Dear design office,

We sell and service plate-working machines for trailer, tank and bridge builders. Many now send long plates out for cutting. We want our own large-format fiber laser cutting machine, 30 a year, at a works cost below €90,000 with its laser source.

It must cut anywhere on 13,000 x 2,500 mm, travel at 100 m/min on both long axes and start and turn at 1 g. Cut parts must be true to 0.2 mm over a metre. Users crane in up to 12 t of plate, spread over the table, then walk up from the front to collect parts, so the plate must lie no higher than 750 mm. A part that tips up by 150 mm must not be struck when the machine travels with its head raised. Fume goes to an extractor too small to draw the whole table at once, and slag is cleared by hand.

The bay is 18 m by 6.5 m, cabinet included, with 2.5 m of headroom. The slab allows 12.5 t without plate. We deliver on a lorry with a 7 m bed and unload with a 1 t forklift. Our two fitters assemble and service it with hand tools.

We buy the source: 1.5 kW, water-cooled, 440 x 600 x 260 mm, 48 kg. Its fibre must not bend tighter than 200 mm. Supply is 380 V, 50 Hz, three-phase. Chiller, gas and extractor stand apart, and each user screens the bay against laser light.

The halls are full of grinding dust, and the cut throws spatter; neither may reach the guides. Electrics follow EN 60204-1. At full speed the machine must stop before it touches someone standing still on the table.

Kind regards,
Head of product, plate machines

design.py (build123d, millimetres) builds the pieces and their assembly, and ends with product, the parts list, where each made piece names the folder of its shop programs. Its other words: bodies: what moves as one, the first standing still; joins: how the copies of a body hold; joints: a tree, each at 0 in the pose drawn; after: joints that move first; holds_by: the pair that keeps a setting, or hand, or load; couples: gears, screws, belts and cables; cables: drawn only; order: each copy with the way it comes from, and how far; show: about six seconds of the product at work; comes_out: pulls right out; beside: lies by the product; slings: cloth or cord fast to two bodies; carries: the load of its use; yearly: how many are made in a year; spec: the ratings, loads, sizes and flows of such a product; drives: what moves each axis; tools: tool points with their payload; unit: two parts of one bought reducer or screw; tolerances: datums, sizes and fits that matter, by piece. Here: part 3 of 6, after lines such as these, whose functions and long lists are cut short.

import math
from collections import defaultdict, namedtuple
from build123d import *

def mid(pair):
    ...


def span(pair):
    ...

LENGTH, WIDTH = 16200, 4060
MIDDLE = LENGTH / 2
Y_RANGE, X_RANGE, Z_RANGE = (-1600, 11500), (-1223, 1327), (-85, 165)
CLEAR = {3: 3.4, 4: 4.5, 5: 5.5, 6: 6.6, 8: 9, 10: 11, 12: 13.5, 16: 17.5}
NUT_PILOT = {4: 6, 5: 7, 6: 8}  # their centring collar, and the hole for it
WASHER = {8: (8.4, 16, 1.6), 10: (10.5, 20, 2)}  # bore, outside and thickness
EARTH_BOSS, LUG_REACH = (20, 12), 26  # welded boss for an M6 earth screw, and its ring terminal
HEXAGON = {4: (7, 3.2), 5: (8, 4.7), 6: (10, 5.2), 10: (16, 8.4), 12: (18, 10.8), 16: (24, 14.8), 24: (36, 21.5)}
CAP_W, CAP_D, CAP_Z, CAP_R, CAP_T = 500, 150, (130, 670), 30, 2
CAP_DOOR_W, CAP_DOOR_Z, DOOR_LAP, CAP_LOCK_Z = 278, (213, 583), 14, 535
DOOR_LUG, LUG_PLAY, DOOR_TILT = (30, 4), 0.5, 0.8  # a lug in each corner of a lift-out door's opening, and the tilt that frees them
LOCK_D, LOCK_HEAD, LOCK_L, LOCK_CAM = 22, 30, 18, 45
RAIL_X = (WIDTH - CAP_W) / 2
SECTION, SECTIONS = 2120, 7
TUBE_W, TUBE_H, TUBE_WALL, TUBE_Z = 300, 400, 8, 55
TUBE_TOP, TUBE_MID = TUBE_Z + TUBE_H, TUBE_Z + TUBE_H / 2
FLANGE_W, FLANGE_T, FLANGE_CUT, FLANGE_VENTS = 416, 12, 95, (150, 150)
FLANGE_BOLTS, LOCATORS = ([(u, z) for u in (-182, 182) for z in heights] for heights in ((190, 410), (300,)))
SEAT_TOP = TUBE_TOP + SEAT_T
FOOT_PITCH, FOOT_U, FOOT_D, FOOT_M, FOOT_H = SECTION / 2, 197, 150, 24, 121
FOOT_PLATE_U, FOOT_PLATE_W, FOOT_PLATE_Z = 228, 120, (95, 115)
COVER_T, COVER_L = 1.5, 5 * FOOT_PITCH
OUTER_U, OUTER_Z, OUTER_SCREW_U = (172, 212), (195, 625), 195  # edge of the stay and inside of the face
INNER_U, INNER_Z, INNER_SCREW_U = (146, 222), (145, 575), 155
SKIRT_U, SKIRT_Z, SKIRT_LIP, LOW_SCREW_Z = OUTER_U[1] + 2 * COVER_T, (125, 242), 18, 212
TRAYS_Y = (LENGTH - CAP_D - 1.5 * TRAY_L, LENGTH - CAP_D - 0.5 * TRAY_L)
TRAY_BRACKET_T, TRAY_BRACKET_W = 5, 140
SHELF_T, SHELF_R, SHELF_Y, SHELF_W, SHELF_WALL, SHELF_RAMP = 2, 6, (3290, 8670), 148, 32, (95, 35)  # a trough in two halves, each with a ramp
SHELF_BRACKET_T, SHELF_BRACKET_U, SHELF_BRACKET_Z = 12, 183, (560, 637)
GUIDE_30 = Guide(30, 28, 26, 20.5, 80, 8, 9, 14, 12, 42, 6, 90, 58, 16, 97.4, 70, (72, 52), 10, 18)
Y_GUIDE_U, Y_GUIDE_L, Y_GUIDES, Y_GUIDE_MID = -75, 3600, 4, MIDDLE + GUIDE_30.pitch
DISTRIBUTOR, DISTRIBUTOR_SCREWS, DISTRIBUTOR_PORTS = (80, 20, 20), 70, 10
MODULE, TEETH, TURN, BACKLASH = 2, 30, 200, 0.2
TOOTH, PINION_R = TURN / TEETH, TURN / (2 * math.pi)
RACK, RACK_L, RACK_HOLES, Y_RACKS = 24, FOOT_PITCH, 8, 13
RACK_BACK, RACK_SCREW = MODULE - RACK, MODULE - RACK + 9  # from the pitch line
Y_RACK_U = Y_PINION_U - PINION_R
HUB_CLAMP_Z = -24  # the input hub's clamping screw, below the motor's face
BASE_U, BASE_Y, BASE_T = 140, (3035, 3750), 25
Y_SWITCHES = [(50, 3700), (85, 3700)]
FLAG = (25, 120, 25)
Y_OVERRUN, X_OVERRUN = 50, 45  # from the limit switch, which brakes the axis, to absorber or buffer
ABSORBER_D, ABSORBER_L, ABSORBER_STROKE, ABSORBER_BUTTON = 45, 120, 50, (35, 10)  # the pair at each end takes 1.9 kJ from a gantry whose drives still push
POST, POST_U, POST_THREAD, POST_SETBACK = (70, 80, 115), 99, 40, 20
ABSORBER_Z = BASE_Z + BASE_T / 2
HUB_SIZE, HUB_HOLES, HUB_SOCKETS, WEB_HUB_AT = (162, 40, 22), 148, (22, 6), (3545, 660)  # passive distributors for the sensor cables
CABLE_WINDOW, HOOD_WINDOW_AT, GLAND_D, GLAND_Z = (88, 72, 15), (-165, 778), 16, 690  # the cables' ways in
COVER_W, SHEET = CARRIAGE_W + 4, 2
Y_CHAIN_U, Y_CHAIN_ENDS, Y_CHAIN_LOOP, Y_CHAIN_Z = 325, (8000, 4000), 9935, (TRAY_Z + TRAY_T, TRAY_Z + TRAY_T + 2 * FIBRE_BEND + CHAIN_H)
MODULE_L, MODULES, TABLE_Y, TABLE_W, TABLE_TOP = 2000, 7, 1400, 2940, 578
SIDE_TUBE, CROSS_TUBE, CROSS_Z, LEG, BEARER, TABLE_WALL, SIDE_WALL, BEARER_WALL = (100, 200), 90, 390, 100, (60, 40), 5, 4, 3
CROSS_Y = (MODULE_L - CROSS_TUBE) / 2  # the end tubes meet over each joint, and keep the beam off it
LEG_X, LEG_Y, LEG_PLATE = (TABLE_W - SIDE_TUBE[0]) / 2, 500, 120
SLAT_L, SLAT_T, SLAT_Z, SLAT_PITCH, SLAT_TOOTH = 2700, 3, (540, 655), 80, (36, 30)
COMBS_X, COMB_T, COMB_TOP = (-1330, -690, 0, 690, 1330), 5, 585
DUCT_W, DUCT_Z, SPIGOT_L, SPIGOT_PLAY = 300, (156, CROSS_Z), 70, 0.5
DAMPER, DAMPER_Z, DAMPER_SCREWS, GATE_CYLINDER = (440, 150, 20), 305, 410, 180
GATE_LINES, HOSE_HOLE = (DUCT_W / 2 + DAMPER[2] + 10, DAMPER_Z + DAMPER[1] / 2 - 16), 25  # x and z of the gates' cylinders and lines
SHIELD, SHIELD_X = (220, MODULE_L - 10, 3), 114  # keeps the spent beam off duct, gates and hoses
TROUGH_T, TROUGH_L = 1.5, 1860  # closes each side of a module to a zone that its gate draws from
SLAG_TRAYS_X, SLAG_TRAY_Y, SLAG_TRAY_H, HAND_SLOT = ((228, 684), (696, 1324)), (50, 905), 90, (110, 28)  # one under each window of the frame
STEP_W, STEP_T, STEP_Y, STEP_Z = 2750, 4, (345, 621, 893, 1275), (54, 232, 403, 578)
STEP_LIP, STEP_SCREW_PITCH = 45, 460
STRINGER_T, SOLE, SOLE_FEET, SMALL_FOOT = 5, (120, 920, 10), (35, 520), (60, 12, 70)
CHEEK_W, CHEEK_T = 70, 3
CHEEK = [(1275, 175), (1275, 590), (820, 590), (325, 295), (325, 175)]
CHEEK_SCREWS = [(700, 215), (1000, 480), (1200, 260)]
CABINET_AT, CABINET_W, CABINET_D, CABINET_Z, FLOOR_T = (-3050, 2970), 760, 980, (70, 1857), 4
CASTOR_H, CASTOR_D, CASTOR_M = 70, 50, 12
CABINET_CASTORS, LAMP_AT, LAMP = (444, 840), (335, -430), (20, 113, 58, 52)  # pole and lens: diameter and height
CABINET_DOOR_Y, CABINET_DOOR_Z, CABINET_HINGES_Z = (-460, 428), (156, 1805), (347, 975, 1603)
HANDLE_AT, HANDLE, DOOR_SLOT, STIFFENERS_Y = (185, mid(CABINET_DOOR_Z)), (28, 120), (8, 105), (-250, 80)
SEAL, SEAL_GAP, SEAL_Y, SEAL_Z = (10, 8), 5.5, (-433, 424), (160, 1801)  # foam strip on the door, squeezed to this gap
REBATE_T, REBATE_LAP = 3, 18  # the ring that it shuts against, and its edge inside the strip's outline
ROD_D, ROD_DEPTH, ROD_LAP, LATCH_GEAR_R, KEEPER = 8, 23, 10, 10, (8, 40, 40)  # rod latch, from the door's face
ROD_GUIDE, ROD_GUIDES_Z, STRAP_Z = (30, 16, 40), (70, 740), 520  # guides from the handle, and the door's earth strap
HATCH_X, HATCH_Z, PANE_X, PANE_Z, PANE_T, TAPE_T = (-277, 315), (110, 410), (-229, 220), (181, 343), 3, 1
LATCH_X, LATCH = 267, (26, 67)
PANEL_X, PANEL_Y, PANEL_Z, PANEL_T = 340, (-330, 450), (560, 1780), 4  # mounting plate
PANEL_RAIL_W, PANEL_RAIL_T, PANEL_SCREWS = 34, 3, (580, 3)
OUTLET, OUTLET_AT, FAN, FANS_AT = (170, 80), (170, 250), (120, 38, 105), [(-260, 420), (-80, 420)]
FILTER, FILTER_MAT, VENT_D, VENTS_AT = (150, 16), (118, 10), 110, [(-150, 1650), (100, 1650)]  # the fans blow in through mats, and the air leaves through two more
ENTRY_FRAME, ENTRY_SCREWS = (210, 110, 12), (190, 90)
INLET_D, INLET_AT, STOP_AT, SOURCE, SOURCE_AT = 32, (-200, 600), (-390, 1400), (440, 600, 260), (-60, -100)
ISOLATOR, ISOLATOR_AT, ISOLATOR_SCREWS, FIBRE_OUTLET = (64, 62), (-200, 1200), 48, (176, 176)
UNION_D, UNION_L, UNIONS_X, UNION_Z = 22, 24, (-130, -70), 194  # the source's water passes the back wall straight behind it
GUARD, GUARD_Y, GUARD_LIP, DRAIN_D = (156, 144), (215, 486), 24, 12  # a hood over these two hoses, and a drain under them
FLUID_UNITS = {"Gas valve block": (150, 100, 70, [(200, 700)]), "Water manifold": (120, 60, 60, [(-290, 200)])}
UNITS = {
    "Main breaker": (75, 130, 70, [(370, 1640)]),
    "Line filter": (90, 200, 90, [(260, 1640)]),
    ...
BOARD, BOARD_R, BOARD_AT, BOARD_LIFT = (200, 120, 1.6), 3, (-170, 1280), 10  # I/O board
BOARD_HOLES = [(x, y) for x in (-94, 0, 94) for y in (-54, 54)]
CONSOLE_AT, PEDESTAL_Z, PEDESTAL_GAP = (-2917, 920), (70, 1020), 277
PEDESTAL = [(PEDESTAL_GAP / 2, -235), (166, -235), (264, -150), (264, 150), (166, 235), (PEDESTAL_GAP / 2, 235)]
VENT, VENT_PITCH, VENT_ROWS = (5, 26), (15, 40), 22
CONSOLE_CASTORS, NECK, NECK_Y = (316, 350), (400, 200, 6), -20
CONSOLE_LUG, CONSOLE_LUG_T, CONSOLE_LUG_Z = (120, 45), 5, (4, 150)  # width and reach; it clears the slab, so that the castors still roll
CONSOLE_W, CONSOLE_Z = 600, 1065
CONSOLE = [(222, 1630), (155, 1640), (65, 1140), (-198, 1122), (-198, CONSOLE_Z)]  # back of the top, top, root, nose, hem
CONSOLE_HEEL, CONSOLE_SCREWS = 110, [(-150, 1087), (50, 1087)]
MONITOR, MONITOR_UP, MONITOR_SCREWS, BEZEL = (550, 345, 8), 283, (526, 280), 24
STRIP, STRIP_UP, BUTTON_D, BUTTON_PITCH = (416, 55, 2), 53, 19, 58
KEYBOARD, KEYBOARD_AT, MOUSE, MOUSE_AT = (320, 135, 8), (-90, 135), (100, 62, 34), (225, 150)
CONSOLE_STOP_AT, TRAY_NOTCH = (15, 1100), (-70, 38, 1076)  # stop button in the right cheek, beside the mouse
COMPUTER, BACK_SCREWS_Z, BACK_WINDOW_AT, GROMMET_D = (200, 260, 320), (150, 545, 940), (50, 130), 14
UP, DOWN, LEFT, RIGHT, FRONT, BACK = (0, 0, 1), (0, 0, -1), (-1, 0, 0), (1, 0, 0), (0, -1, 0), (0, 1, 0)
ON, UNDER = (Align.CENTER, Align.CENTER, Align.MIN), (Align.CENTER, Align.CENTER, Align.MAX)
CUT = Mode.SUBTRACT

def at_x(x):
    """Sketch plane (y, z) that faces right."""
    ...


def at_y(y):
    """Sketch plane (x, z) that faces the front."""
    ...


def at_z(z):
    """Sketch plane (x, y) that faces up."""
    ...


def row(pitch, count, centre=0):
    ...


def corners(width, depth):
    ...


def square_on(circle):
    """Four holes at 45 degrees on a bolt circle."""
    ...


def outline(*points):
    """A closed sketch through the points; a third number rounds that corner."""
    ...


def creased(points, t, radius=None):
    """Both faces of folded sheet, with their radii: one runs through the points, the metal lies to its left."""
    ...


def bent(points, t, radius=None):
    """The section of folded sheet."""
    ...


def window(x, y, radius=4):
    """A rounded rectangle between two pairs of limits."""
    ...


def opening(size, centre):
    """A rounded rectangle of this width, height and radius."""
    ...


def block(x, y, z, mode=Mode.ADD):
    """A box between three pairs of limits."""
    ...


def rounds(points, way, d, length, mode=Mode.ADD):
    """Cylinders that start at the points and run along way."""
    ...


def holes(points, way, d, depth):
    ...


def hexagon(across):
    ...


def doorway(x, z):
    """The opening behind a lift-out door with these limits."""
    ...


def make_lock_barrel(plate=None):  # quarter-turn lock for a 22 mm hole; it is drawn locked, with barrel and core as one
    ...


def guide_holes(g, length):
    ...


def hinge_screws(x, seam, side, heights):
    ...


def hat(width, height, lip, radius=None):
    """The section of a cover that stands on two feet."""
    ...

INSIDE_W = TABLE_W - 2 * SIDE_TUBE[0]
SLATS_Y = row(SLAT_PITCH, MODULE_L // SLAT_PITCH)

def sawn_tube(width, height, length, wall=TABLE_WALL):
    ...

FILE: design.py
def make_zone_trough():  # floor, skirt and both bulkheads; the duct is its fourth wall
    t, (bottom, top), near, far, end = TROUGH_T, DUCT_Z, DUCT_W / 2, INSIDE_W / 2, TROUGH_L / 2
    with BuildPart() as trough:
        extrude(at_y(0) * bent([(near, bottom), (far, bottom), (far, top)], t, 2 * t), amount=end - 4 * t, both=True)
        extrude(at_x(near) * bent([(-end, top), (-end, bottom), (end, bottom), (end, top)], t, 2 * t), amount=far - near - 4 * t)
        holes([(GATE_LINES[0], -end, GATE_LINES[1])], BACK, HOSE_HOLE, TROUGH_L)
    return trough.part


def make_duct_end():
    with BuildPart() as end:
        extrude(at_y(0) * window(row(DUCT_W - 2 * SHEET, 2), row(span(DUCT_Z) - 2 * SHEET, 2, mid(DUCT_Z)), SHEET), amount=-SHEET)
    return end.part


def make_duct_shield():
    with BuildPart() as shield:
        Box(*SHIELD, align=ON)
    return shield.part


def make_damper():  # louvre gate with its cylinder
    length, height, depth = DAMPER
    with BuildPart() as damper:
        block((0, 4), row(length, 2), row(height, 2))
        block((0, depth), row(length - 50, 2), row(height - 10, 2))
        for z in row(36, 3):
            block((depth - 4, depth), row(length - 80, 2), row(24, 2, z), CUT)
        rounds([(GATE_LINES[0] - DUCT_W / 2, -GATE_CYLINDER / 2, GATE_LINES[1] - DAMPER_Z)], BACK, 24, GATE_CYLINDER)
        holes([(0, y, 0) for y in row(DAMPER_SCREWS, 2)], RIGHT, CLEAR[5], 4)
    return damper.part


def slag_tray(width):
    """It is lifted out between the combs, once the slats over it are out."""
    t, w, d, h = TROUGH_T, width / 2, span(SLAG_TRAY_Y) / 2, SLAG_TRAY_H
    with BuildPart() as tray:
        extrude(at_y(0) * bent([(-w, h), (-w, 0), (w, 0), (w, h)], t), amount=d - 3 * t, both=True)
        extrude(at_x(0) * bent([(-d, h), (-d, 0), (d, 0), (d, h)], t), amount=w - 3 * t, both=True)
        with BuildSketch(at_y(0)):
            with Locations((0, h - HAND_SLOT[1])):
                SlotOverall(*HAND_SLOT)
        extrude(amount=d, both=True, mode=CUT)
    return tray.part


def make_inner_slag_tray():
    return slag_tray(span(SLAG_TRAYS_X[0]))


def make_slag_tray():
    return slag_tray(span(SLAG_TRAYS_X[1]))


# ---------------------------------------------------------------- Steps

STEP_SCREWS = [(x, STEP_Y[1] - STEP_T, STEP_Z[2] - STEP_LIP / 2 - 2) for x in row(STEP_SCREW_PITCH, 5)]


def make_lower_step():
    y, z = STEP_Y, STEP_Z
    with BuildPart() as step:
        extrude(at_x(0) * bent([(y[1], z[2] - 12), (y[1], z[1]), (y[0], z[1]), (y[0], z[0])], STEP_T), amount=STEP_W / 2, both=True)
        holes([(x, y[1], height) for x, _, height in STEP_SCREWS], BACK, 7, STEP_T)
    return step.part


def make_upper_step():  # its lip laps the riser below
    y, z = STEP_Y, STEP_Z
    with BuildPart() as step:
        extrude(at_x(0) * bent([(y[3], z[3] - STEP_LIP), (y[3], z[3]), (y[2], z[3]), (y[2], z[2]), (y[1] - STEP_T, z[2]), (y[1] - STEP_T, z[2] - STEP_LIP)], STEP_T), amount=STEP_W / 2, both=True)
        holes(STEP_SCREWS, BACK, 7, STEP_T)
    return step.part


def make_stringer():
    y, z = [v + STEP_T for v in STEP_Y[:3]] + [STEP_Y[3] - STEP_T - 1], [STEP_Z[0]] + [v - STEP_T for v in STEP_Z[1:]]
    with BuildPart() as stringer:
        with BuildSketch(at_x(0)):
            add(outline((y[0], z[0]), (y[3], z[0]), (y[3], z[3], 8), (y[2], z[3], 8), (y[2], z[2]), (y[1] + 20, z[2]), (y[1] + 20, z[2] - 60), (y[1], z[2] - 60), (y[1], z[1]), (y[0], z[1], 8)))
            with Locations(*CHEEK_SCREWS):
                Circle(CLEAR[6] / 2, mode=CUT)
        extrude(amount=STRINGER_T / 2, both=True)
    return stringer.part


def make_step_sole():
    with BuildPart() as sole:
        Box(*SOLE, align=UNDER)
        holes([(-SOLE_FEET[0], y, 0) for y in row(SOLE_FEET[1], 2)], DOWN, SMALL_FOOT[1], SOLE[2])
    return sole.part


def make_cheek_plate():
    with BuildPart() as plate:
        extrude(at_x(0) * outline(*creased(CHEEK, SHEET)[0]), amount=CHEEK_T / 2, both=True)
        holes([(-CHEEK_T / 2, y, z) for y, z in CHEEK_SCREWS], RIGHT, NUT_PILOT[6], CHEEK_T)
    return plate.part


def make_cheek_band():
    with BuildPart() as band:
        extrude(at_x(0) * bent(CHEEK, SHEET), amount=CHEEK_W / 2 - CHEEK_T, both=True)
    return band.part


# ---------------------------------------------------------------- Cabinet

CABINET_X, CABINET_Y = CABINET_W / 2, CABINET_D / 2
CABINET_SEAM = CABINET_DOOR_Y[0] - 1
PANEL_RAILS_Y = row(span(PANEL_Y) - 40, 2, mid(PANEL_Y))
PANEL_HOLES = [(y, z) for y in PANEL_RAILS_Y for z in row(*PANEL_SCREWS, mid(PANEL_Z))]
SOURCE_HOLES, COMPUTER_SCREWS = corners(SOURCE[0] + 30, SOURCE[1] - 100), corners(COMPUTER[0] + 20, COMPUTER[1] - 80)
SOURCE_SCREWS = [(SOURCE_AT[0] + x, SOURCE_AT[1] + y) for x, y in SOURCE_HOLES]
GUARD_SCREWS = [(x, mid(GUARD_Y)) for x in row(GUARD[0] + GUARD_LIP + SHEET, 2, mid(UNIONS_X))]
unit_screws = lambda height: row(height + 14, 2)
FLUID_SCREWS = [(x, z + dz) for _, height, _, places in FLUID_UNITS.values() for x, z in places for dz in unit_screws(height)]
VENT_SCREWS = [(x + dx, z + dz) for x, z in VENTS_AT for dx, dz in corners(FAN[2], FAN[2])]


def make_cabinet_shell():  # front, right side and back
    x, y = CABINET_X, CABINET_Y
    with BuildPart() as shell:
        extrude(at_z(CABINET_Z[0]) * bent([(SHEET - x, -y), (x, -y), (x, y), (SHEET - x, y)], SHEET), amount=span(CABINET_Z))
        extrude(at_y(SHEET - y) * doorway(HATCH_X, HATCH_Z), amount=SHEET, mode=CUT)
        with BuildSketch(at_y(y)):
            with Locations(OUTLET_AT):
                RectangleRounded(*OUTLET, 20)
                with GridLocations(*ENTRY_SCREWS, 2, 2):
                    Circle(CLEAR[4] / 2)
            with Locations(*FANS_AT, *VENTS_AT):
                Circle(VENT_D / 2)
                with GridLocations(FAN[2], FAN[2], 2, 2):
                    Circle(CLEAR[4] / 2)
            with Locations(*FLUID_SCREWS):
                Circle(CLEAR[4] / 2)
            with Locations(INLET_AT):
                Circle(INLET_D / 2 + 0.25)
            with Locations(*[(union, UNION_Z) for union in UNIONS_X]):
                Circle(UNION_D / 2 + 0.25)
            with Locations(ISOLATOR_AT):
                Circle(6)
                with GridLocations(ISOLATOR_SCREWS, ISOLATOR_SCREWS, 2, 2):
                    Circle(CLEAR[4] / 2)
        extrude(amount=SHEET, mode=CUT)
        holes([(x, *STOP_AT)], LEFT, LOCK_D + 0.5, SHEET)
    return shell.part


def make_cabinet_door_frame():
    with BuildPart() as frame:
        block((0, SHEET), row(CABINET_D, 2), CABINET_Z)
        extrude(at_x(0) * window((CABINET_DOOR_Y[0] - 2, CABINET_DOOR_Y[1] + 2), (CABINET_DOOR_Z[0] - 2, CABINET_DOOR_Z[1] + 2)), amount=SHEET, mode=CUT)
        holes(hinge_screws(0, CABINET_SEAM, -1, CABINET_HINGES_Z), RIGHT, CLEAR[4], SHEET)
    return frame.part


def seal_outline(inset):
    return at_x(0) * window(*[(a + inset, b - inset) for a, b in (SEAL_Y, SEAL_Z)], 25 - inset)


def make_door_rebate():  # welded in all round, behind the frame
    with BuildPart() as rebate:
        block((0, REBATE_T), row(CABINET_D - 2 * SHEET, 2), (CABINET_Z[0] + FLOOR_T, CABINET_Z[1] - SHEET))
        extrude(seal_outline(REBATE_LAP), amount=REBATE_T, mode=CUT)
    return rebate.part


def make_door_seal():  # drawn as thick as it is sold
    with BuildPart() as seal:
        extrude(seal_outline(0), amount=SEAL[1])
        extrude(seal_outline(SEAL[0]), amount=SEAL[1], mode=CUT)
    return seal.part


def make_slot_plug():  # x = 0 is the door's face
    with BuildPart() as plug:
        for x, lip, t in ((-1, 1.5, 1), (0, 0, SHEET), (SHEET, 1.5, 1)):
            with BuildSketch(at_x(x)):
                SlotOverall(DOOR_SLOT[1] + 2 * lip, DOOR_SLOT[0] + 2 * lip, rotation=90)
            extrude(amount=t)
    return plug.part


def cabinet_plan():
    x, y = CABINET_X - SHEET, CABINET_Y - SHEET
    return outline((-x, -y), (x, -y, SHEET), (x, y, SHEET), (-x, y))


def make_cabinet_roof():
    with BuildPart() as roof:
        extrude(cabinet_plan(), amount=-SHEET)
        holes([(*LAMP_AT, 0)], DOWN, LOCK_D + 0.5, SHEET)
    return roof.part


def make_cabinet_floor():
    with BuildPart() as floor:
        extrude(cabinet_plan(), amount=FLOOR_T)
        holes([(x, y, 0) for x, y in corners(*CABINET_CASTORS)], UP, CLEAR[CASTOR_M], FLOOR_T)
        holes([(x, y, 0) for x, y in SOURCE_SCREWS + GUARD_SCREWS], UP, NUT_PILOT[6], FLOOR_T)
        holes([(mid(UNIONS_X), mid(GUARD_Y), 0)], UP, DRAIN_D, FLOOR_T)
    return floor.part


def make_splash_guard():
    with BuildPart() as guard:
        extrude(at_y(0) * hat(*GUARD, GUARD_LIP), amount=span(GUARD_Y) / 2, both=True)
        holes([(x - mid(UNIONS_X), 0, 0) for x, _ in GUARD_SCREWS], UP, CLEAR[6] + 1, SHEET)
    return guard.part


DOOR_SLOTS = [(HANDLE_AT[0], z) for z in row(span(CABINET_DOOR_Z) - DOOR_SLOT[1] - 36, 2, mid(CABINET_DOOR_Z))]


def make_cabinet_door():
    with BuildPart() as door:
        with BuildSketch(at_x(0)):
            add(window(CABINET_DOOR_Y, CABINET_DOOR_Z, 3))
            with Locations(*DOOR_SLOTS):
                SlotOverall(DOOR_SLOT[1], DOOR_SLOT[0], rotation=90, mode=CUT)
            with Locations(HANDLE_AT):
                Circle(LOCK_D / 2 + 0.25, mode=CUT)
        extrude(amount=SHEET)
        holes(hinge_screws(0, CABINET_SEAM, 1, CABINET_HINGES_Z), RIGHT, CLEAR[4], SHEET)
    return door.part


def make_door_stiffener():
    with BuildPart() as stiffener:
        extrude(bent([(20, 25), (0, 25), (0, -25), (20, -25)], SHEET), amount=span(CABINET_DOOR_Z) / 2 - 30, both=True)
    return stiffener.part


ROD_THROW, ROD_Y = LATCH_GEAR_R * math.pi / 2, LATCH_GEAR_R + ROD_D / 2 + 0.1
KEEPER_REACH = span(SEAL_Z) / 2 - REBATE_LAP  # from the handle
ROD_REACH = KEEPER_REACH + ROD_LAP - ROD_THROW  # to a rod's tip, drawn back


def make_door_keeper():  # a rod goes behind it, and draws the door on to its seal
    with BuildPart() as keeper:
        Box(*KEEPER, align=(Align.MIN, Align.CENTER, Align.CENTER))
    return keeper.part


def make_rod_guide():
    with BuildPart() as guide:
        Box(*ROD_GUIDE, align=(Align.MIN, Align.CENTER, Align.MIN))
        holes([(ROD_DEPTH - SHEET, 0, 0)], UP, ROD_D + 1, ROD_GUIDE[2])
    return guide.part


def make_door_handle():
    with BuildPart() as handle:
        add(make_lock_barrel(HANDLE))
        Hole(5.05)
        holes([(0, 0, 12)], DOWN, 14.1, 6)
    return handle.part


def make_latch_core():  # turned by the cabinet's key; its gear lies between the two rods
    with BuildPart() as core:
        rounds([(0, 0, 12)], DOWN, 14, 5.9)
        rounds([(0, 0, 12)], DOWN, 10, ROD_DEPTH + 12)
        rounds([(0, 0, -LOCK_L - 0.1)], DOWN, 2 * LATCH_GEAR_R, ROD_D)
        block((-3, 3), (-3, 3), (7, 12), CUT)
    return core.part


def make_latch_rod():  # z = 0 lies beside the gear
    with BuildPart() as rod:
        rounds([(0, 0, ROD_REACH)], DOWN, ROD_D, ROD_REACH + ROD_THROW + LATCH_GEAR_R)
        chamfer(rod.edges().sort_by(Axis.Z)[-1], 2.5)
    return rod.part


def make_hatch():
    with BuildPart() as hatch:
        with BuildSketch(at_y(0)):
            add(window(HATCH_X, HATCH_Z, 3))
            add(window(PANE_X, PANE_Z, 15), mode=CUT)
            with Locations((LATCH_X, mid(HATCH_Z))):
                Circle(LOCK_D / 2 + 0.25, mode=CUT)
        extrude(amount=SHEET)
    return hatch.part


def pane_outline():
    return at_y(0) * window((PANE_X[0] - 6, PANE_X[1] + 12), (PANE_Z[0] - 22, PANE_Z[1] + 22), 8)


def make_hatch_window():
    with BuildPart() as pane:
        extrude(pane_outline(), amount=-PANE_T)
    return pane.part


def make_window_tape():  # gives as the pane grows with heat
    with BuildPart() as tape:
        extrude(pane_outline(), amount=-TAPE_T)
        extrude(at_y(0) * window(PANE_X, PANE_Z, 15), amount=-TAPE_T, mode=CUT)
    return tape.part


def make_panel_rail():  # a channel between the wall and the mounting plate
    depth, back, tip = CABINET_X - SHEET - PANEL_X - PANEL_T, PANEL_RAIL_W / 2 + 5, 5 - PANEL_RAIL_W / 2
    with BuildPart() as rail:
        extrude(bent([(depth, tip), (depth, back), (0, back), (0, tip)], PANEL_RAIL_T), amount=span(PANEL_Z) / 2, both=True)
        holes([(0, 0, z) for z in row(*PANEL_SCREWS)], RIGHT, NUT_PILOT[6], PANEL_RAIL_T)
    return rail.part


def make_mounting_plate():
    with BuildPart() as plate:
        extrude(at_x(0) * window(PANEL_Y, PANEL_Z, 8), amount=PANEL_T)
        holes([(0, y, z) for y, z in PANEL_HOLES], RIGHT, CLEAR[6] + 1, PANEL_T)
        holes([(0, y, z + dz) for _, height, _, places in UNITS.values() for y, z in places for dz in unit_screws(height)], RIGHT, 4, PANEL_T)
        holes([(0, BOARD_AT[0] + y, BOARD_AT[1] + z) for y, z in BOARD_HOLES], RIGHT, 3, PANEL_T)
    return plate.part


def make_unit(name):
    """Switchgear on its fixing flange: terminals at both ends, cooling fins on the deep ones."""
    w, h, d, _ = (UNITS | FLUID_UNITS)[name]
    with BuildPart() as unit:
        block(row(w, 2), row(h + 28, 2), (0, 3))
        block(row(w, 2), row(h, 2), (0, d - 12))
        block(row(w - 6, 2), row(h - 30, 2), (0, d))
        holes([(x, y, d - 12) for x in row(12, w // 12 - 1) for y in row(h - 15, 2)], DOWN, 6, 5)
        if d > 150:
            with Locations((0, 0, 30)), GridLocations(8, 1, w // 8 - 1, 1):
                Box(4, h, 44, mode=CUT)
        holes([(0, y, 0) for y in unit_screws(h)], UP, CLEAR[4], 3)
    return unit.part


def make_io_board():
    with BuildPart() as board:
        extrude(window(row(BOARD[0], 2), row(BOARD[1], 2), BOARD_R), amount=BOARD[2])
        holes([(x, y, 0) for x, y in BOARD_HOLES], UP, 3.2, BOARD[2])
    return board.part


def make_standoff():
    with BuildPart() as standoff:
        extrude(hexagon(5.5), amount=BOARD_LIFT)
        Cylinder(1.5, 6, align=UNDER)
        holes([(0, 0, BOARD_LIFT)], DOWN, 3, 7)
    return standoff.part


def make_fan():
    size, depth, pitch = FAN
    with BuildPart() as fan:
        extrude(window(row(size, 2), row(size, 2), 6), amount=depth)
        holes([(0, 0, 0)], UP, size - 6, depth)
        Cylinder(26, depth - 2, align=ON)
        with PolarLocations(0, 2, angular_range=180), Locations((0, 0, 2)):
            Box(size - 4, 6, 4)
        with PolarLocations(39, 5), Locations(Location((0, 0, depth / 2 + 2), (40, 0, 0))):
            Box(30, 30, 1.5)
        holes([(x, y, 0) for x, y in corners(pitch, pitch)], UP, 4, depth)
    return fan.part


def make_vent_filter():  # a louvred grille that holds its mat against the wall
    (size, depth), (d, t) = FILTER, FILTER_MAT
    with BuildPart() as grille:
        extrude(window(row(size, 2), row(size, 2), 8), amount=depth)
        holes([(0, 0, 0)], UP, d, t)
        with BuildSketch():
            with GridLocations(1, 11, 1, 10):
                Rectangle(d, 7)
            Circle(VENT_D / 2, mode=Mode.INTERSECT)
        extrude(amount=depth, mode=CUT)
        holes([(x, y, 0) for x, y in corners(FAN[2], FAN[2])], UP, CLEAR[4], depth)
    return grille.part


def make_filter_mat():
    with BuildPart() as mat:
        Cylinder(FILTER_MAT[0] / 2, FILTER_MAT[1], align=ON)
    return mat.part


def make_laser_source():
    w, d, h = SOURCE
    with BuildPart() as source:
        extrude(window(row(w, 2), row(d, 2), 6), amount=h)
        block(row(w + 60, 2), row(d - 60, 2), (0, 3))
        for x in row(w - 80, 2):  # handles
            extrude(at_x(x) * bent([(-d / 2, h - 50), (-d / 2 - 35, h - 50), (-d / 2 - 35, 50), (-d / 2, 50)], 8), amount=6, both=True)
        rounds([(FIBRE_OUTLET[0], d / 2, FIBRE_OUTLET[1])], BACK, 36, 30)  # the fibre's outlet
        holes([(x, y, 0) for x, y in SOURCE_HOLES], UP, CLEAR[6], 3)
    return source.part

def make_cable_entry_frame():
    with BuildPart() as frame:
        with BuildSketch():
            RectangleRounded(*ENTRY_FRAME[:2], 6)
            RectangleRounded(OUTLET[0] - 4, OUTLET[1] - 4, 18, mode=CUT)
        extrude(amount=ENTRY_FRAME[2])
        holes([(x, y, 0) for x, y in corners(*ENTRY_SCREWS)], UP, 4, ENTRY_FRAME[2])
    return frame.part


def make_cable_gland(d, height, bore):
    with BuildPart() as gland:
        revolve(Plane.XZ * outline((0, -8), (d / 2, -8), (d / 2, 0), (d / 2 + 1.5, 0), (d / 2 + 1.5, height, d / 4), (0, height)), Axis.Z)
        extrude(hexagon(d + 4), amount=d / 4)
        Hole(bore / 2)
    return gland.part


def make_bulkhead_union():
    with BuildPart() as union:
        Cylinder(UNION_D / 2, UNION_L, align=UNDER)
        Cylinder(UNION_D / 2, 18, align=ON)
        extrude(hexagon(UNION_D + 6), amount=6)
        Hole(6)
    return union.part


def make_main_switch():  # z = 0 is the inside of the wall
    size, depth = ISOLATOR
    with BuildPart() as switch:
        extrude(window(row(size, 2), row(size, 2)), amount=depth)
        Cylinder(4, 12, align=UNDER)
        holes([(x, y, 0) for x, y in corners(ISOLATOR_SCREWS, ISOLATOR_SCREWS)], UP, 4, 10)
    return switch.part


def make_main_switch_handle():  # drawn switched on, with plate and knob as one
    with BuildPart() as handle:
        extrude(window(row(ISOLATOR[0], 2), row(ISOLATOR[0], 2), 6), amount=6)
        Cylinder(26, 16, align=ON)
        extrude(window((-7, 7), (-25, 25), 5), amount=34)
        holes([(0, 0, 0)], UP, 8.1, 11)
        holes([(x, y, 0) for x, y in corners(ISOLATOR_SCREWS, ISOLATOR_SCREWS)], UP, CLEAR[4], 6)
    return handle.part


def make_castor():  # its pad is wound down beside the wheel; z = 0 is the floor
    with BuildPart() as castor:
        with Locations(Plane((0, 16, CASTOR_D / 2), x_dir=DOWN, z_dir=RIGHT)):
            Cylinder(CASTOR_D / 2, 24)
            fillet(castor.edges().filter_by(GeomType.CIRCLE), 4)
            Cylinder(4, 36)  # axle
        rounds([(0, 0, CASTOR_H - 12)], UP, 56, 12)
        rounds([(0, 0, CASTOR_H)], UP, CASTOR_M, 20)
        for x in (-16, 13):
            extrude(at_x(x) * outline((-20, CASTOR_H - 10), (4, CASTOR_D / 2 - 10, 6), (26, CASTOR_D / 2 - 10, 6), (20, CASTOR_H - 10)), amount=3)
        rounds([(0, -18, 0)], UP, 12, CASTOR_H - 10)
        rounds([(0, -18, 0)], UP, 30, 6)
    return castor.part


def make_lamp_pole():
    pole, height, d, _ = LAMP
    with BuildPart() as stem:
        revolve(Plane.XZ * outline((3, -14), (LOCK_D / 2, -14), (LOCK_D / 2, 0), (20, 0), (18, 8), (pole / 2, 10), (pole / 2, height - 8), (d / 2, height - 4), (d / 2, height), (3, height)), Axis.Z)
    return stem.part


def make_lamp_lens():
    with BuildPart() as lens:
        Cylinder(LAMP[2] / 2, LAMP[3], align=ON)
        chamfer(lens.edges().filter_by(GeomType.CIRCLE), 1)
    return lens.part


def make_stop_button():
    with BuildPart() as button:
        revolve(Plane.XZ * outline((0, -45), (10, -45), (10, -14), (LOCK_D / 2, -14), (LOCK_D / 2, 0), (15, 0), (15, 10), (9, 12), (9, 18), (20, 20), (20, 28), (12, 33), (0, 34)), Axis.Z)
    return button.part


# ---------------------------------------------------------------- Console


def face_plane(a, b):
    """The outside of the console's face from a up to b: x across, y along the face."""
    return Plane((0, *a), x_dir=RIGHT, z_dir=(0, a[1] - b[1], b[0] - a[0]))


SCREEN, DESK = face_plane(CONSOLE[2], CONSOLE[1]), face_plane(CONSOLE[3], CONSOLE[2])
MOUSE_HOLE = (MOUSE_AT[0], MOUSE_AT[1] + 80)
BUTTONS_X = row(BUTTON_PITCH, 7)  # the last is the USB socket
BACK_SCREWS = [(x, z) for x in row(PEDESTAL_GAP + 20, 2) for z in BACK_SCREWS_Z]


def make_pedestal_half():  # the left one is the right one upside down
    a, b = Vector(PEDESTAL[1]), Vector(PEDESTAL[2])
    corner = Plane((a + b) / 2, x_dir=b - a, z_dir=(b - a).cross(Vector(UP)))
    with BuildPart() as half:
        extrude(bent(PEDESTAL, SHEET), amount=span(PEDESTAL_Z) / 2, both=True)
        with BuildSketch(corner):
            with Locations(*[(x, z) for k, x in enumerate(row(VENT_PITCH[0], 4)) for z in row(VENT_PITCH[1], VENT_ROWS - k % 2)]):
                Rectangle(*VENT)
        extrude(amount=-SHEET, mode=CUT)
        holes([(x, PEDESTAL[-1][1], z - mid(PEDESTAL_Z)) for x, z in BACK_SCREWS if x > 0], FRONT, NUT_PILOT[4], SHEET)
    return half.part


def make_pedestal_front():
    with BuildPart() as front:
        block(row(PEDESTAL_GAP + 36, 2), (0, SHEET), (PEDESTAL_Z[0] + FLOOR_T, PEDESTAL_Z[1] - SHEET))
    return front.part


def make_pedestal_back():
    with BuildPart() as back:
        extrude(at_y(0) * window(row(PEDESTAL_GAP + 40, 2), PEDESTAL_Z), amount=-SHEET)
        extrude(at_y(0) * opening(CABLE_WINDOW, BACK_WINDOW_AT), amount=-SHEET, mode=CUT)  # cables to the cabinet
        holes([(x, 0, z) for x, z in BACK_SCREWS], BACK, 5.5, SHEET)
    return back.part


def pedestal_plan():
    half = creased(PEDESTAL, SHEET)[1][1:-1]
    return outline(*half, *[(-x, y, r) for x, y, r in half[::-1]])


def make_pedestal_top():
    with BuildPart() as top:
        extrude(pedestal_plan(), amount=-SHEET)
        extrude(window((-140, 140), row(110, 2, NECK_Y), 20), amount=-SHEET, mode=CUT)
    return top.part


def make_pedestal_floor():
    with BuildPart() as floor:
        extrude(pedestal_plan(), amount=FLOOR_T)
        holes([(x, y, 0) for x, y in corners(*CONSOLE_CASTORS)], UP, CLEAR[CASTOR_M], FLOOR_T)
        holes([(x, y, 0) for x, y in COMPUTER_SCREWS], UP, NUT_PILOT[6], FLOOR_T)
    return floor.part


def make_console_neck():
    return sawn_tube(NECK[0], NECK[1], CONSOLE_Z - PEDESTAL_Z[1], NECK[2])


def make_console_lug():  # x runs outward from the pedestal's side; the anchor belongs to the foundation and is not drawn
    (width, reach), (bottom, top) = CONSOLE_LUG, CONSOLE_LUG_Z
    with BuildPart() as lug:
        extrude(at_y(0) * bent([(0, top), (0, bottom), (reach, bottom)], CONSOLE_LUG_T), amount=width / 2, both=True)
        holes([(reach - 17, 0, bottom)], UP, CLEAR[10], CONSOLE_LUG_T)
    return lug.part


def make_console_tray():  # bottom and back of the head, with a flange for each cheek
    w, front = CONSOLE_W / 2 - SHEET, CONSOLE[-1][0] + SHEET + 1
    with BuildPart() as tray:
        extrude(at_x(0) * bent([(front, CONSOLE_Z), (CONSOLE_HEEL, CONSOLE_Z), (CONSOLE[0][0] - 1.5, CONSOLE[0][1] - 4)], SHEET), amount=w - 2 * SHEET, both=True)
        extrude(at_y(CONSOLE_HEEL - 12) * bent([(-w, CONSOLE_Z + 40), (-w, CONSOLE_Z), (w, CONSOLE_Z), (w, CONSOLE_Z + 40)], SHEET), amount=CONSOLE_HEEL - 12 - front)
        extrude(at_z(CONSOLE_Z) * window((-140, 140), row(110, 2, NECK_Y), 20), amount=SHEET, mode=CUT)
        for s in (-1, 1):
            holes([(s * w, y, z) for y, z in CONSOLE_SCREWS], (-s, 0, 0), NUT_PILOT[4], SHEET)
        extrude(at_x(w) * window(TRAY_NOTCH[:2], (TRAY_NOTCH[2], CONSOLE_Z + 50)), amount=-SHEET, mode=CUT)  # way of the stop button
    return tray.part


def make_console_face():
    with BuildPart() as face:
        extrude(at_x(0) * bent(CONSOLE, SHEET), amount=CONSOLE_W / 2 - SHEET, both=True)
        with BuildSketch(SCREEN):
            with Locations((0, MONITOR_UP)):
                RectangleRounded(MONITOR[0] - 2 * BEZEL + 2, MONITOR[1] - 2 * BEZEL + 2, 3)
                with GridLocations(*MONITOR_SCREWS, 2, 2):
                    Circle(CLEAR[4] / 2)
            with Locations((0, STRIP_UP)):
                RectangleRounded(STRIP[0] - 34, STRIP[1] - 19, 3)
                with GridLocations(STRIP[0] - 16, 1, 2, 1):
                    Circle(NUT_PILOT[4] / 2)
        extrude(amount=-SHEET, mode=CUT)
        with BuildSketch(DESK):
            with Locations(KEYBOARD_AT):
                Circle(8)
                with GridLocations(KEYBOARD[0] - 40, 1, 2, 1):
                    Circle(CLEAR[4] / 2)
            with Locations(MOUSE_HOLE):
                Circle(GROMMET_D / 2)
        extrude(amount=-SHEET, mode=CUT)
    return face.part


def make_console_cheek():
    with BuildPart() as cheek:
        extrude(at_x(0) * outline(*creased(CONSOLE, SHEET)[0], (CONSOLE_HEEL, CONSOLE_Z, 2 * SHEET)), amount=SHEET / 2, both=True)
        holes([(-SHEET / 2, y, z) for y, z in CONSOLE_SCREWS], RIGHT, CLEAR[4], SHEET)
    return cheek.part


def make_console_stop_cheek():
    with BuildPart() as cheek:
        add(make_console_cheek())
        holes([(-SHEET / 2, *CONSOLE_STOP_AT)], RIGHT, LOCK_D + 0.5, SHEET)
    return cheek.part


def make_monitor():
    w, h, t = MONITOR
    with BuildPart() as monitor:
        extrude(window(row(w, 2), row(h, 2), 5), amount=t)
        extrude(window(row(w - 2 * BEZEL, 2), row(h - 2 * BEZEL, 2), 3), amount=-36)
        block(row(w - 2 * BEZEL, 2), row(h - 2 * BEZEL, 2), (t - 2, t), CUT)
        holes([(x, y, 0) for x, y in corners(*MONITOR_SCREWS)], UP, 4, t - 1)
    return monitor.part


def make_screen():
    with BuildPart() as screen:
        block(row(MONITOR[0] - 2 * BEZEL - 3, 2), row(MONITOR[1] - 2 * BEZEL - 3, 2), (MONITOR[2] - 2, MONITOR[2] - 1))
    return screen.part


def make_button_strip():
    with BuildPart() as strip:
        extrude(window(row(STRIP[0], 2), row(STRIP[1], 2), 3), amount=STRIP[2])
        holes([(x, 0, 0) for x in BUTTONS_X], UP, BUTTON_D + 0.3, STRIP[2])
        holes([(x, 0, 0) for x in row(STRIP[0] - 16, 2)], UP, CLEAR[4], STRIP[2])
    return strip.part


def make_push_button():
    with BuildPart() as button:
        revolve(Plane.XZ * outline((0, -28), (BUTTON_D / 2, -28), (BUTTON_D / 2, 0), (13, 0), (11.5, 2), (9, 2), (9, 1), (7, 1), (7, 2.5), (0, 2.5)), Axis.Z)
    return button.part


def make_usb_socket():
    with BuildPart() as socket:
        Cylinder(BUTTON_D / 2, 28, align=UNDER)
        Cylinder(13, 2, align=ON)
        block(row(13, 2), row(5.5, 2), (-9, 2), CUT)
    return socket.part


def make_keyboard():
    w, d, h = KEYBOARD
    with BuildPart() as keyboard:
        extrude(window(row(w, 2), row(d, 2)), amount=h)
        with Locations((0, 0, h)), GridLocations(19, 19, 16, 6):
            Box(16, 16, 2, align=ON)
        holes([(x, 0, 0) for x in row(w - 40, 2)], UP, 4, h - 1)
    return keyboard.part


def make_mouse():
    w, d, h = MOUSE
    with BuildPart() as mouse:
        for z, scale_by in ((0, 0.96), (0.3 * h, 1), (0.75 * h, 0.75), (h, 0.3)):
            with BuildSketch(at_z(z)):
                Ellipse(w / 2 * scale_by, d / 2 * scale_by)
        loft()
    return mouse.part


def make_computer():
    w, d, h = COMPUTER
    with BuildPart() as computer:
        extrude(window(row(w, 2), row(d, 2)), amount=h)
        block(row(w + 40, 2), row(d - 40, 2), (0, 3))
        with Locations((0, d / 2, h - 80)), GridLocations(12, 1, 12, 1):
            Box(5, 4, 100, mode=CUT)
        holes([(x, y, 0) for x, y in COMPUTER_SCREWS], UP, CLEAR[6], 3)
    return computer.part


# ---------------------------------------------------------------- Fitting: where each copy stands and how it goes in

AT, BODIES, JOINS, EARTHS = defaultdict(list), defaultdict(list), [], {}
LOCKED = ", thread lock"  # on every screw that rides on an axis
SIDES = {-1: "left", 1: "right"}
HERE = Location()


def facing(point, way, x=None):
    return Location(Plane(point, x_dir=x, z_dir=way))


def turned(place, move):
    return [round(v, 2) for v in (place * Pos(move)).position - place.position]


def on_rail(side, u=0, y=0, z=0, turn=0):
    """A place on a rail, with its x axis pointing outward."""
    return Location((side * (RAIL_X + u), y, z), (0, 0, turn + 90 - 90 * side))


def beside(side, u=0, y=0, z=0):
    return Pos(side * (RAIL_X + u), y, z)


def over(side):
    """Turns a piece over for the left side."""
    return Rot(0, 90 - 90 * side, 0)


class Unit:
    """A sub-assembly. Moves lead from a copy's place outward, along its own axes."""

    def __init__(self, name, body="bed", frame=HERE, built_on=None):
        self.name, self.body, self.frame, self.steps = name, body, frame, built_on.steps if built_on else []

    def stand(self, name, place, body=None):
        body = body or self.body
        if " screw M" in name and body not in ("bed", "cabinet door", "door screw"):
            name += LOCKED
        AT[name].append(self.frame * place)
        BODIES[body].append(copy := f"{name}-{len(AT[name])}")
        return copy

    def put(self, copies, *moves, **how):
        self.steps.append({"put": copies, **({"path": list(moves)} if moves else {}), **how})

    def fit(self, name, places, *moves, body=None, **joins):
        copies, ways = [], defaultdict(list)
        for place in places if isinstance(places, list) else [places]:
            copies.append(self.stand(name, place, body))
            ways[tuple(tuple(turned(self.frame * place, m)) for m in moves)].append(copies[-1])
        for way, same in ways.items():
            self.put(same, *way)
        JOINS.extend([copy, other, kind] for kind, others in joins.items() for other in others for copy in copies)
        return copies

    def fit_sheet(self, name, place, nuts, *moves, **joins):
        """A sheet that takes its weld nuts before it goes in. Each row of nuts: size, points and the way that they face."""
        sheet = Unit(f"{name.lower()} {len(AT[name]) + 1} with nuts", self.body, self.frame)
        copies = sheet.fit(name, place, **joins)
        for m, points, way in nuts:
            sheet.fit(f"Weld nut M{m}", [place * facing(p, way) for p in points], (0, 0, 10), weld=copies)
        self.take(sheet, *[turned(self.frame * place, move) for move in moves])
        return copies

    def screw(self, name, points, way, on=HERE, body=None):
        length = int(name.rsplit("x", 1)[1])
        return self.fit(name, [f * facing(p, way) for f in (on if isinstance(on, list) else [on]) for p in points], (0, 0, length + 2), body=body)

    def screw_on_washer(self, name, points, on=HERE, body=None, move=(0, 0, 450)):
        m = int(name.split("M")[1].split("x")[0])
        self.fit(f"Washer M{m}", [on * Pos(p) for p in points], move, body=body)
        self.screw(name, [(x, y, z + WASHER[m][2]) for x, y, z in points], UP, on, body)

    def take(self, unit, *moves, **how):
        self.steps.append({"group": unit.name, "steps": unit.steps})
        self.put(["@" + unit.name], *moves, **how)


machine = Unit("machine")


def level(unit, places, underside, foot="Levelling foot", m=FOOT_M):
    unit.fit(f"Nut M{m}", [p * Pos(0, 0, underside - HEXAGON[m][1]) for p in places], (0, 0, -30))
    unit.fit(foot, places, (0, 0, -60))


def lock(unit, name, place, d=LOCK_D):
    """A panel part from outside, and its nut from inside."""
    copies = unit.fit(name, place, (0, 0, 60))
    unit.fit(f"Panel nut M{d}", place * Pos(0, 0, -SHEET - 4), (0, 0, -45))
    return copies


def earth(unit, name, place, piece):
    """An earth screw of its own, on a boss that is welded to the piece and masked from the paint."""
    top = place * Pos(0, 0, EARTH_BOSS[1])
    unit.fit("Earth boss", place, (0, 0, 20), weld=piece)
    unit.fit("Ring terminal", top, (0, 0, 10))
    unit.screw("Button screw M6x10", [(0, 0, 1)], UP, top)
    EARTHS[name] = unit.frame * top * Pos(LUG_REACH, 0, 3)


def door_lugs(unit, leaf, x, z):
    """They stand in the corners of the opening behind a lift-out door with these limits."""
    inset = 2 * (DOOR_LAP + LUG_PLAY) + DOOR_LUG[0]
    unit.fit("Door lug", [Pos(mid(x) + dx, 0, mid(z) + dz) for dx, dz in corners(span(x) - inset, span(z) - inset)], (0, 30, 0), weld=leaf)


def tilt(frame, edge, axis):
    """A lift-out door is tilted about one edge until the lugs along the other are free."""
    return {"at": list((frame * Pos(edge)).position), "axis": turned(frame, axis), "angle": DOOR_TILT}


# Rails

SECTIONS_Y, JOINTS_Y = row(SECTION, SECTIONS, MIDDLE), row(SECTION, SECTIONS + 1, MIDDLE)
STAYS_Y = row(FOOT_PITCH, 2 * SECTIONS, MIDDLE)
ABSORBERS_Y = [y + end + way * (Y_OVERRUN + ABSORBER_BUTTON[1] + ABSORBER_STROKE) for y, end, way in zip(BASE_Y, Y_RANGE, SIDES)]


def rail_section(s, k):
    unit, f = Unit(f"{SIDES[s]} rail section {k + 1}"), on_rail(s, 0, SECTIONS_Y[k])
    outer, inner = ([f * Pos(0, y, 0) * Rot(0, 0, a) for y in row(FOOT_PITCH, 2)] for a in (0, 180))
    tube = unit.fit("Rail tube", f * Pos(0, 0, TUBE_MID))
    flanges = unit.fit("Rail flange", [beside(s, 0, SECTIONS_Y[k], TUBE_MID) * Rot(0, 0, a) * Pos(0, SECTION / 2, 0) for a in (0, 180)], (0, 50, 0), weld=tube)
    unit.fit("Even guide seat" if k % 2 else "Odd guide seat", f * Pos(0, 0, SEAT_TOP), (0, 0, 50), weld=tube)
    unit.fit("Foot plate", [p * Pos(FOOT_U, 0, FOOT_PLATE_Z[0]) for p in outer + inner], (50, 0, 0), weld=tube)
    unit.fit("Outer stay", outer, (50, 0, 0), weld=tube)
    unit.fit("Inner stay", inner, (50, 0, 0), weld=tube)
    if k in (0, SECTIONS - 1):
        end, way = (0, -1) if k == 0 else (1, 1)
        u, y = Y_SWITCHES[end]
        unit.fit("Stop post", beside(s, POST_U, ABSORBERS_Y[end] + way * (POST_SETBACK + POST[1] / 2), TUBE_TOP) * Rot(0, 0, 90 - 90 * way), (0, 0, 50), weld=tube)
        unit.fit("Switch flag", beside(s, u, y + Y_RANGE[end] + way * FLAG[1] / 2, TUBE_TOP), (0, 0, 50), weld=tube)
        absorber = facing((s * (RAIL_X + POST_U), ABSORBERS_Y[end], ABSORBER_Z), (0, -way, 0))
        unit.fit("Shock absorber", absorber, (0, 0, ABSORBER_L))
        unit.fit("Absorber nut", absorber * Pos(0, 0, -POST_SETBACK), (0, 0, 100))
    if k == 1:
        earth(unit, SIDES[s] + " rail", facing((s * RAIL_X, SECTIONS_Y[k], TUBE_Z), DOWN, LEFT), tube)
    unit.fit("Joint locator", [facing((s * RAIL_X + u, JOINTS_Y[k + 1], z), BACK) for u, z in LOCATORS], (0, 0, 30), press=flanges[:1])
    level(unit, [p * Pos(FOOT_U, 0, 0) for p in outer + inner], FOOT_PLATE_Z[0])
    return unit


def end_cap(s, front):
    name = f"{SIDES[s]} {'front' if front else 'rear'} cap"
    frame = Location((s * RAIL_X, 0 if front else LENGTH, 0), (0, 0, 0 if front else 180))
    cap, door = Unit(name, frame=frame), Unit(name + " door", frame=frame)
    back = cap.fit("Cap back", Pos(0, CAP_D, 0))
    arm = cap.fit("Cap arm", Pos(0, CAP_D, TUBE_MID), (0, 50, 0), weld=back)
    flange = cap.fit("Rail flange", Pos(0, JOINTS_Y[0], TUBE_MID), (0, 50, 0), weld=arm)
    shell = cap.fit("Cap shell", HERE, (0, -200, 0), weld=back)
    for z, move in ((CAP_Z[0], -30), (CAP_Z[1] - CAP_T, 30)):
        cap.fit("Cap lid", Pos(0, 0, z), (0, 0, move), weld=shell)
    if front:
        cap.fit("Joint locator", [facing((u, JOINTS_Y[0], z), BACK) for u, z in LOCATORS], (0, 0, 30), press=flange)
    leaf = door.fit("Cap door", HERE)
    door.fit("Door tongue", Pos(0, 0, CAP_DOOR_Z[0] + DOOR_LAP), (0, 30, 0), weld=leaf)
    door_lugs(door, leaf, row(CAP_DOOR_W, 2), CAP_DOOR_Z)
    door.fit("Lock barrel", facing((0, -CAP_T, CAP_LOCK_Z), FRONT, RIGHT), (0, 0, 30))
    cap.take(door, (0, 0, 9), turned(frame, (0, -60, 0)), turn=tilt(frame, (0, 0, CAP_DOOR_Z[0]), RIGHT))
    cap.fit("Lock cam", facing((0, 0, CAP_LOCK_Z), FRONT, RIGHT), (0, 0, -30))
    return cap


def fit_rail(s):
    for k in range(SECTIONS):
        machine.take(rail_section(s, k), (0, 30, 0), (0, 0, 700))
    machine.take(end_cap(s, True), (0, -300, 0))
    machine.take(end_cap(s, False), (0, 300, 0))
    bolts = [(s * RAIL_X + u, y, z) for y in JOINTS_Y for u, z in FLANGE_BOLTS]
    machine.screw("Hexagon bolt M16x45", [(x, y - FLANGE_T, z) for x, y, z in bolts], FRONT)
    machine.fit("Nut M16", [facing((x, y + FLANGE_T, z), BACK) for x, y, z in bolts], (0, 0, 30))
    guides = [on_rail(s, Y_GUIDE_U, y, SEAT_TOP) for y in row(Y_GUIDE_L, Y_GUIDES, Y_GUIDE_MID)]
    lay_guides(machine, "Y guide rail", GUIDE_30, Y_GUIDE_L, guides, "Cap screw M8x30")
    lay_racks(machine, [on_rail(s, Y_RACK_U, y, SEAT_TOP) for y in row(RACK_L, Y_RACKS, MIDDLE)])


def lay_guides(unit, name, g, length, places, screw):
    for place in places:
        unit.fit(name, place, (0, 0, 50))
    unit.screw(screw, [(0, y, g.height - g.sink) for y in guide_holes(g, length)], UP, places)


def lay_racks(unit, places):
    for place in places:
        unit.fit("Rack", place, (30, 0, 0), (0, 0, 50))
    unit.screw("Cap screw M6x30", [(RACK_SCREW, y, RACK - 7) for y in row(RACK_L / RACK_HOLES, RACK_HOLES)], UP, places)


def cover_rail(s):
    for k, y in enumerate(row(COVER_L, 3, MIDDLE), 1):
        for name, strip, turn, lift, moves in (("Inner cover", "Cover kerb", 180, 30, [(20, 0, 20)]), ("Outer cover", "Cover ledge", 0, -30, [(0, 0, 60), (100, 0, 0)])):
            unit = Unit(f"{SIDES[s]} {name.lower()} {k}", frame=on_rail(s, 0, y, 0, turn))
            cover = unit.fit(name, HERE)
            unit.fit(strip, HERE, (0, 0, lift), weld=cover)
            machine.take(unit, *[turned(unit.frame, move) for move in moves])
        machine.fit("Rail skirt", on_rail(s, 0, y), (40, 0, 0))
    brackets, shelved, x = [], [], lambda u: s * (RAIL_X + u)
    if s < 0:
        for k, middle in enumerate(TRAYS_Y):
            unit, ys = Unit(f"chain tray {k + 1}"), row(FOOT_PITCH, 3, middle)
            tray = unit.fit("Chain tray", on_rail(s, 0, middle))
            unit.fit("Tray bracket", [on_rail(s, 0, y) for y in ys], (0, 0, -50), weld=tray)
            machine.take(unit, (-300, 0, 0))
            brackets += ys
        unit, shelved = Unit("chain shelf"), row(FOOT_PITCH, 6, mid(SHELF_Y))
        halves = []
        for turn, ys in ((0, shelved[3:]), (180, shelved[:3])):
            halves += unit.fit("Chain shelf", on_rail(s, Y_CHAIN_U, mid(SHELF_Y), SHELF_BRACKET_Z[1], turn), (0, 0, 50), weld=halves[:])
            unit.fit("Shelf bracket", [on_rail(s, 0, y) for y in ys], (0, 0, -50), weld=halves[-1:])
        machine.take(unit, (0, 0, 100))
        machine.screw("Button screw M5x25", [(x(OUTER_SCREW_U), y, SHELF_BRACKET_Z[1]) for y in shelved], UP)
    machine.screw("Button screw M5x16", [(x(OUTER_SCREW_U), y, OUTER_Z[1]) for y in STAYS_Y if y not in shelved] + [(x(-INNER_SCREW_U), y, INNER_Z[1]) for y in STAYS_Y], UP)
    machine.screw("Button screw M5x16", [(x(SKIRT_U + TRAY_BRACKET_T * (y in brackets)), y, LOW_SCREW_Z) for y in STAYS_Y], (s, 0, 0))
    machine.screw("Button screw M5x16", [(x(-INNER_U[1] - COVER_T), y, LOW_SCREW_Z) for y in STAYS_Y], (-s, 0, 0))


# Table and steps


def table_module(k):
    unit = Unit(f"table module {k + 1}", frame=Pos(0, TABLE_Y + (k + 0.5) * MODULE_L, 0))
    underside = TABLE_TOP - SIDE_TUBE[1]
    across = lambda y, z: facing((0, y, z), RIGHT, BACK)
    side = lambda s: facing((s * LEG_X, 0, TABLE_TOP - SIDE_TUBE[1] / 2), BACK, (s, 0, 0))
    sides = unit.fit("Table side", side(-1))
    tubes = unit.fit("Table cross tube", [across(y, CROSS_Z + CROSS_TUBE / 2) for y in row(CROSS_Y, 3)], (0, 0, 50), weld=sides)
    sides += unit.fit("Table side", side(1), (50, 0, 0), weld=tubes)
    feet, bearers = [], []
    for y in (-LEG_Y, LEG_Y):
        legs = []
        for s, tube in zip(SIDES, sides):
            legs += unit.fit("Table leg", Location((s * LEG_X, y, mid((FOOT_PLATE_Z[1], underside))), (0, 0, 180 * (y > 0))), (0, 0, -50), weld=[tube])
            unit.fit("Leg plate", Pos(s * LEG_X, y, FOOT_PLATE_Z[0]), (0, 0, -50), weld=legs[-1:])
            feet.append(Pos(s * LEG_X, y, 0))
        bearers += unit.fit("Tray bearer", across(y, DUCT_Z[0] - BEARER[1] / 2), (150, 0, 0), weld=legs)
    halves = [Rot(0, 0, a) for a in (0, 180)]
    nuts = [(5, [(DUCT_W / 2 - SHEET, y, DAMPER_Z) for y in row(DAMPER_SCREWS, 2)], LEFT)]
    duct = unit.fit_sheet("Duct half", halves[0], nuts, (400, 0, 0), weld=bearers)
    duct += unit.fit_sheet("Duct half", halves[1], nuts, (400, 0, 0), weld=bearers + duct)
    troughs = []
    for half, wall in zip(halves, duct):
        unit.fit("Duct spigot", Pos(0, MODULE_L / 2, 0) * half, turned(half, (0, SPIGOT_L, 0)), weld=[wall])
        troughs += unit.fit("Zone trough", half, (0, MODULE_L, 0), weld=bearers + [wall])
    if k == 0:
        unit.fit("Duct end", Pos(0, -MODULE_L / 2, 0), (0, -50, 0), weld=duct)
    earth(unit, f"table {k + 1}", facing((-LEG_X, 0, underside), DOWN, LEFT), sides[:1])
    combs = unit.fit("Comb", [Pos(x, 0, 0) for x in COMBS_X], (0, 0, 150), weld=tubes)
    if k in (0, MODULES - 1):
        unit.fit("Table end bar", Rot(0, 0, 180 * (k > 0)) * Pos(0, -MODULE_L / 2, 0), (0, -50, 0), weld=sides)
    level(unit, feet, FOOT_PLATE_Z[0])
    gates = [half * Pos(DUCT_W / 2, 0, DAMPER_Z) for half in halves]
    unit.fit("Fume damper", gates, (250, 0, 0), (0, mid(SLAG_TRAY_Y), 0), (0, 0, 400))
    unit.screw("Button screw M5x12", [(4, y, 0) for y in row(DAMPER_SCREWS, 2)], RIGHT, gates)
    unit.fit("Hose grommet", [half * facing((GATE_LINES[0], s * (TROUGH_L - TROUGH_T) / 2, GATE_LINES[1]), (0, s, 0)) for half in halves for s in SIDES], (0, 0, 20))
    for half, trough in zip(halves, troughs):
        for name, x in zip(("Inner slag tray", "Slag tray"), SLAG_TRAYS_X):
            unit.fit(name, [half * Pos(mid(x), s * mid(SLAG_TRAY_Y), DUCT_Z[0] + TROUGH_T) for s in SIDES], (0, 0, 500), rests=[trough])
    unit.fit("Duct shield", [Pos(s * SHIELD_X, 0, CROSS_Z + CROSS_TUBE) for s in SIDES], (0, 0, 150), rests=tubes)
    unit.fit("Slat", [Pos(0, y, SLAT_Z[0]) for y in SLATS_Y], (0, 0, 60), rests=combs[::2])
    return unit


def steps():
    unit, edge = Unit("steps"), STEP_W / 2
    lower, stringers, feet = unit.fit("Lower step", HERE), [], []
    for s in (-1, 0, 1):
        sole = Location((s * (edge - SOLE[0] / 2 + 8), mid((STEP_Y[0], STEP_Y[3])), STEP_Z[0]), (0, 0, 180 * (s < 0)))
        stringers += unit.fit("Stringer", Pos(s * (edge - STRINGER_T / 2), 0, 0), (0, 400, 0), weld=lower)
        unit.fit("Step sole", sole, (0, 0, -50), weld=stringers[-1:])
        feet += [sole * Pos(-SOLE_FEET[0], y, -STEP_Z[0]) for y in row(SOLE_FEET[1], 2)]
    unit.fit("Upper step", HERE, (0, 0, 300), weld=stringers)
    unit.screw("Button screw M6x16", STEP_SCREWS, FRONT)
    unit.fit("Nut M6", [facing((x, y + 2 * STEP_T, z), BACK, RIGHT) for x, y, z in STEP_SCREWS], (0, 0, 10), (30, 0, 0), (0, 0, 700))
    level(unit, feet, STEP_Z[0] - SOLE[2], "Small levelling foot", SMALL_FOOT[1])
    for s in SIDES:
        cheek, x = Unit(f"{SIDES[s]} cheek"), s * (edge + CHEEK_W / 2)
        band = cheek.fit("Cheek band", Pos(x, 0, 0))
        nuts = [(6, [(s * CHEEK_T / 2, y, z) for y, z in CHEEK_SCREWS], (s, 0, 0))]
        cheek.fit_sheet("Cheek plate", Pos(s * (edge + CHEEK_T / 2), 0, 0), nuts, (-s * 50, 0, 0), weld=band)
        cheek.fit("Cheek plate", Pos(s * (edge + CHEEK_W - CHEEK_T / 2), 0, 0), (s * 50, 0, 0), weld=band)
        unit.take(cheek, (s * 100, 0, 0))
        unit.screw("Button screw M6x16", [(s * (edge - STRINGER_T), y, z) for y, z in CHEEK_SCREWS], (-s, 0, 0))
    return unit


# Gantry


def mesh(distance):
    """The pinion's turn that brings a tooth into the rack's gap, this far from the rack's middle."""
    return math.degrees((distance - TOOTH / 2) / PINION_R) % (360 / TEETH)


def rack_drive(name, axis, body, r, plate, t, phase, screws, motor_turn=0):
    """Motor, reducer and pinion on their slotted plate; the rack lies on the plate's -x side."""
    unit, s = Unit(name + " drive", body), r.servo
    face = plate * Pos(0, 0, t)
    pinion, motor = face * Location((0, 0, -r.shaft_l), (0, 0, phase)), face * Location((0, 0, r.length), (0, 0, motor_turn))
    wheel, rotor = name + " pinion", name + " rotor"
    hub, output = unit.stand(axis + " reducer input", motor, rotor), unit.stand(axis + " reducer output", pinion, wheel)
    unit.put([unit.stand(axis + " reducer", motor * Pos(0, 0, -r.length)), output, hub])
    unit.fit(axis + " motor plate", plate, (0, 0, -120))
    unit.screw(screws[0], [(x, y, r.screw + 1) for x, y in square_on(r.circle)], DOWN, plate)
    unit.fit(axis + " pinion key", pinion, (20, 0, 0), body=wheel)
    unit.fit(axis + " pinion", pinion, (0, 0, -60), body=wheel, press=[output])
    shaft = unit.stand(axis + " motor rotor", motor, rotor)
    unit.put([unit.stand(axis + " servo motor", motor), shaft], (0, 0, 80))
    unit.screw(screws[1], [(x, y, s.plate) for x, y in square_on(s.circle)], UP, motor)
    unit.fit("Cap screw M6x25", motor * facing((s.shaft / 2 + 7, 6, HUB_CLAMP_Z), BACK), (0, 0, s.flange), body=rotor)
    JOINS.append([shaft, hub, "clamp"])
    return unit


def sensor(unit, place, face):
    """A proximity switch, screwed into its plate and locked at the face that lies this far behind its tip."""
    unit.fit("Proximity switch", place, (0, 0, 90))
    unit.fit("Switch nut", place * Pos(0, 0, face - 4 * (face > 40)), (0, 0, -50 if face > 40 else 60))


def sensor_hub(unit, place):
    unit.fit("Sensor hub", place, (0, 0, 40))
    unit.screw("Cap screw M4x16", [(x, 0, 6) for x in row(HUB_HOLES, 2)], UP, place)


def oil_fittings(unit, distributor, nozzle):
    unit.fit("Oil distributor", distributor, (0, 0, 40))
    unit.screw("Cap screw M4x16", [(x, 0, 6) for x in row(DISTRIBUTOR_SCREWS, 2)], UP, distributor)
    unit.fit("Oil nozzle", nozzle, (0, 0, 50))
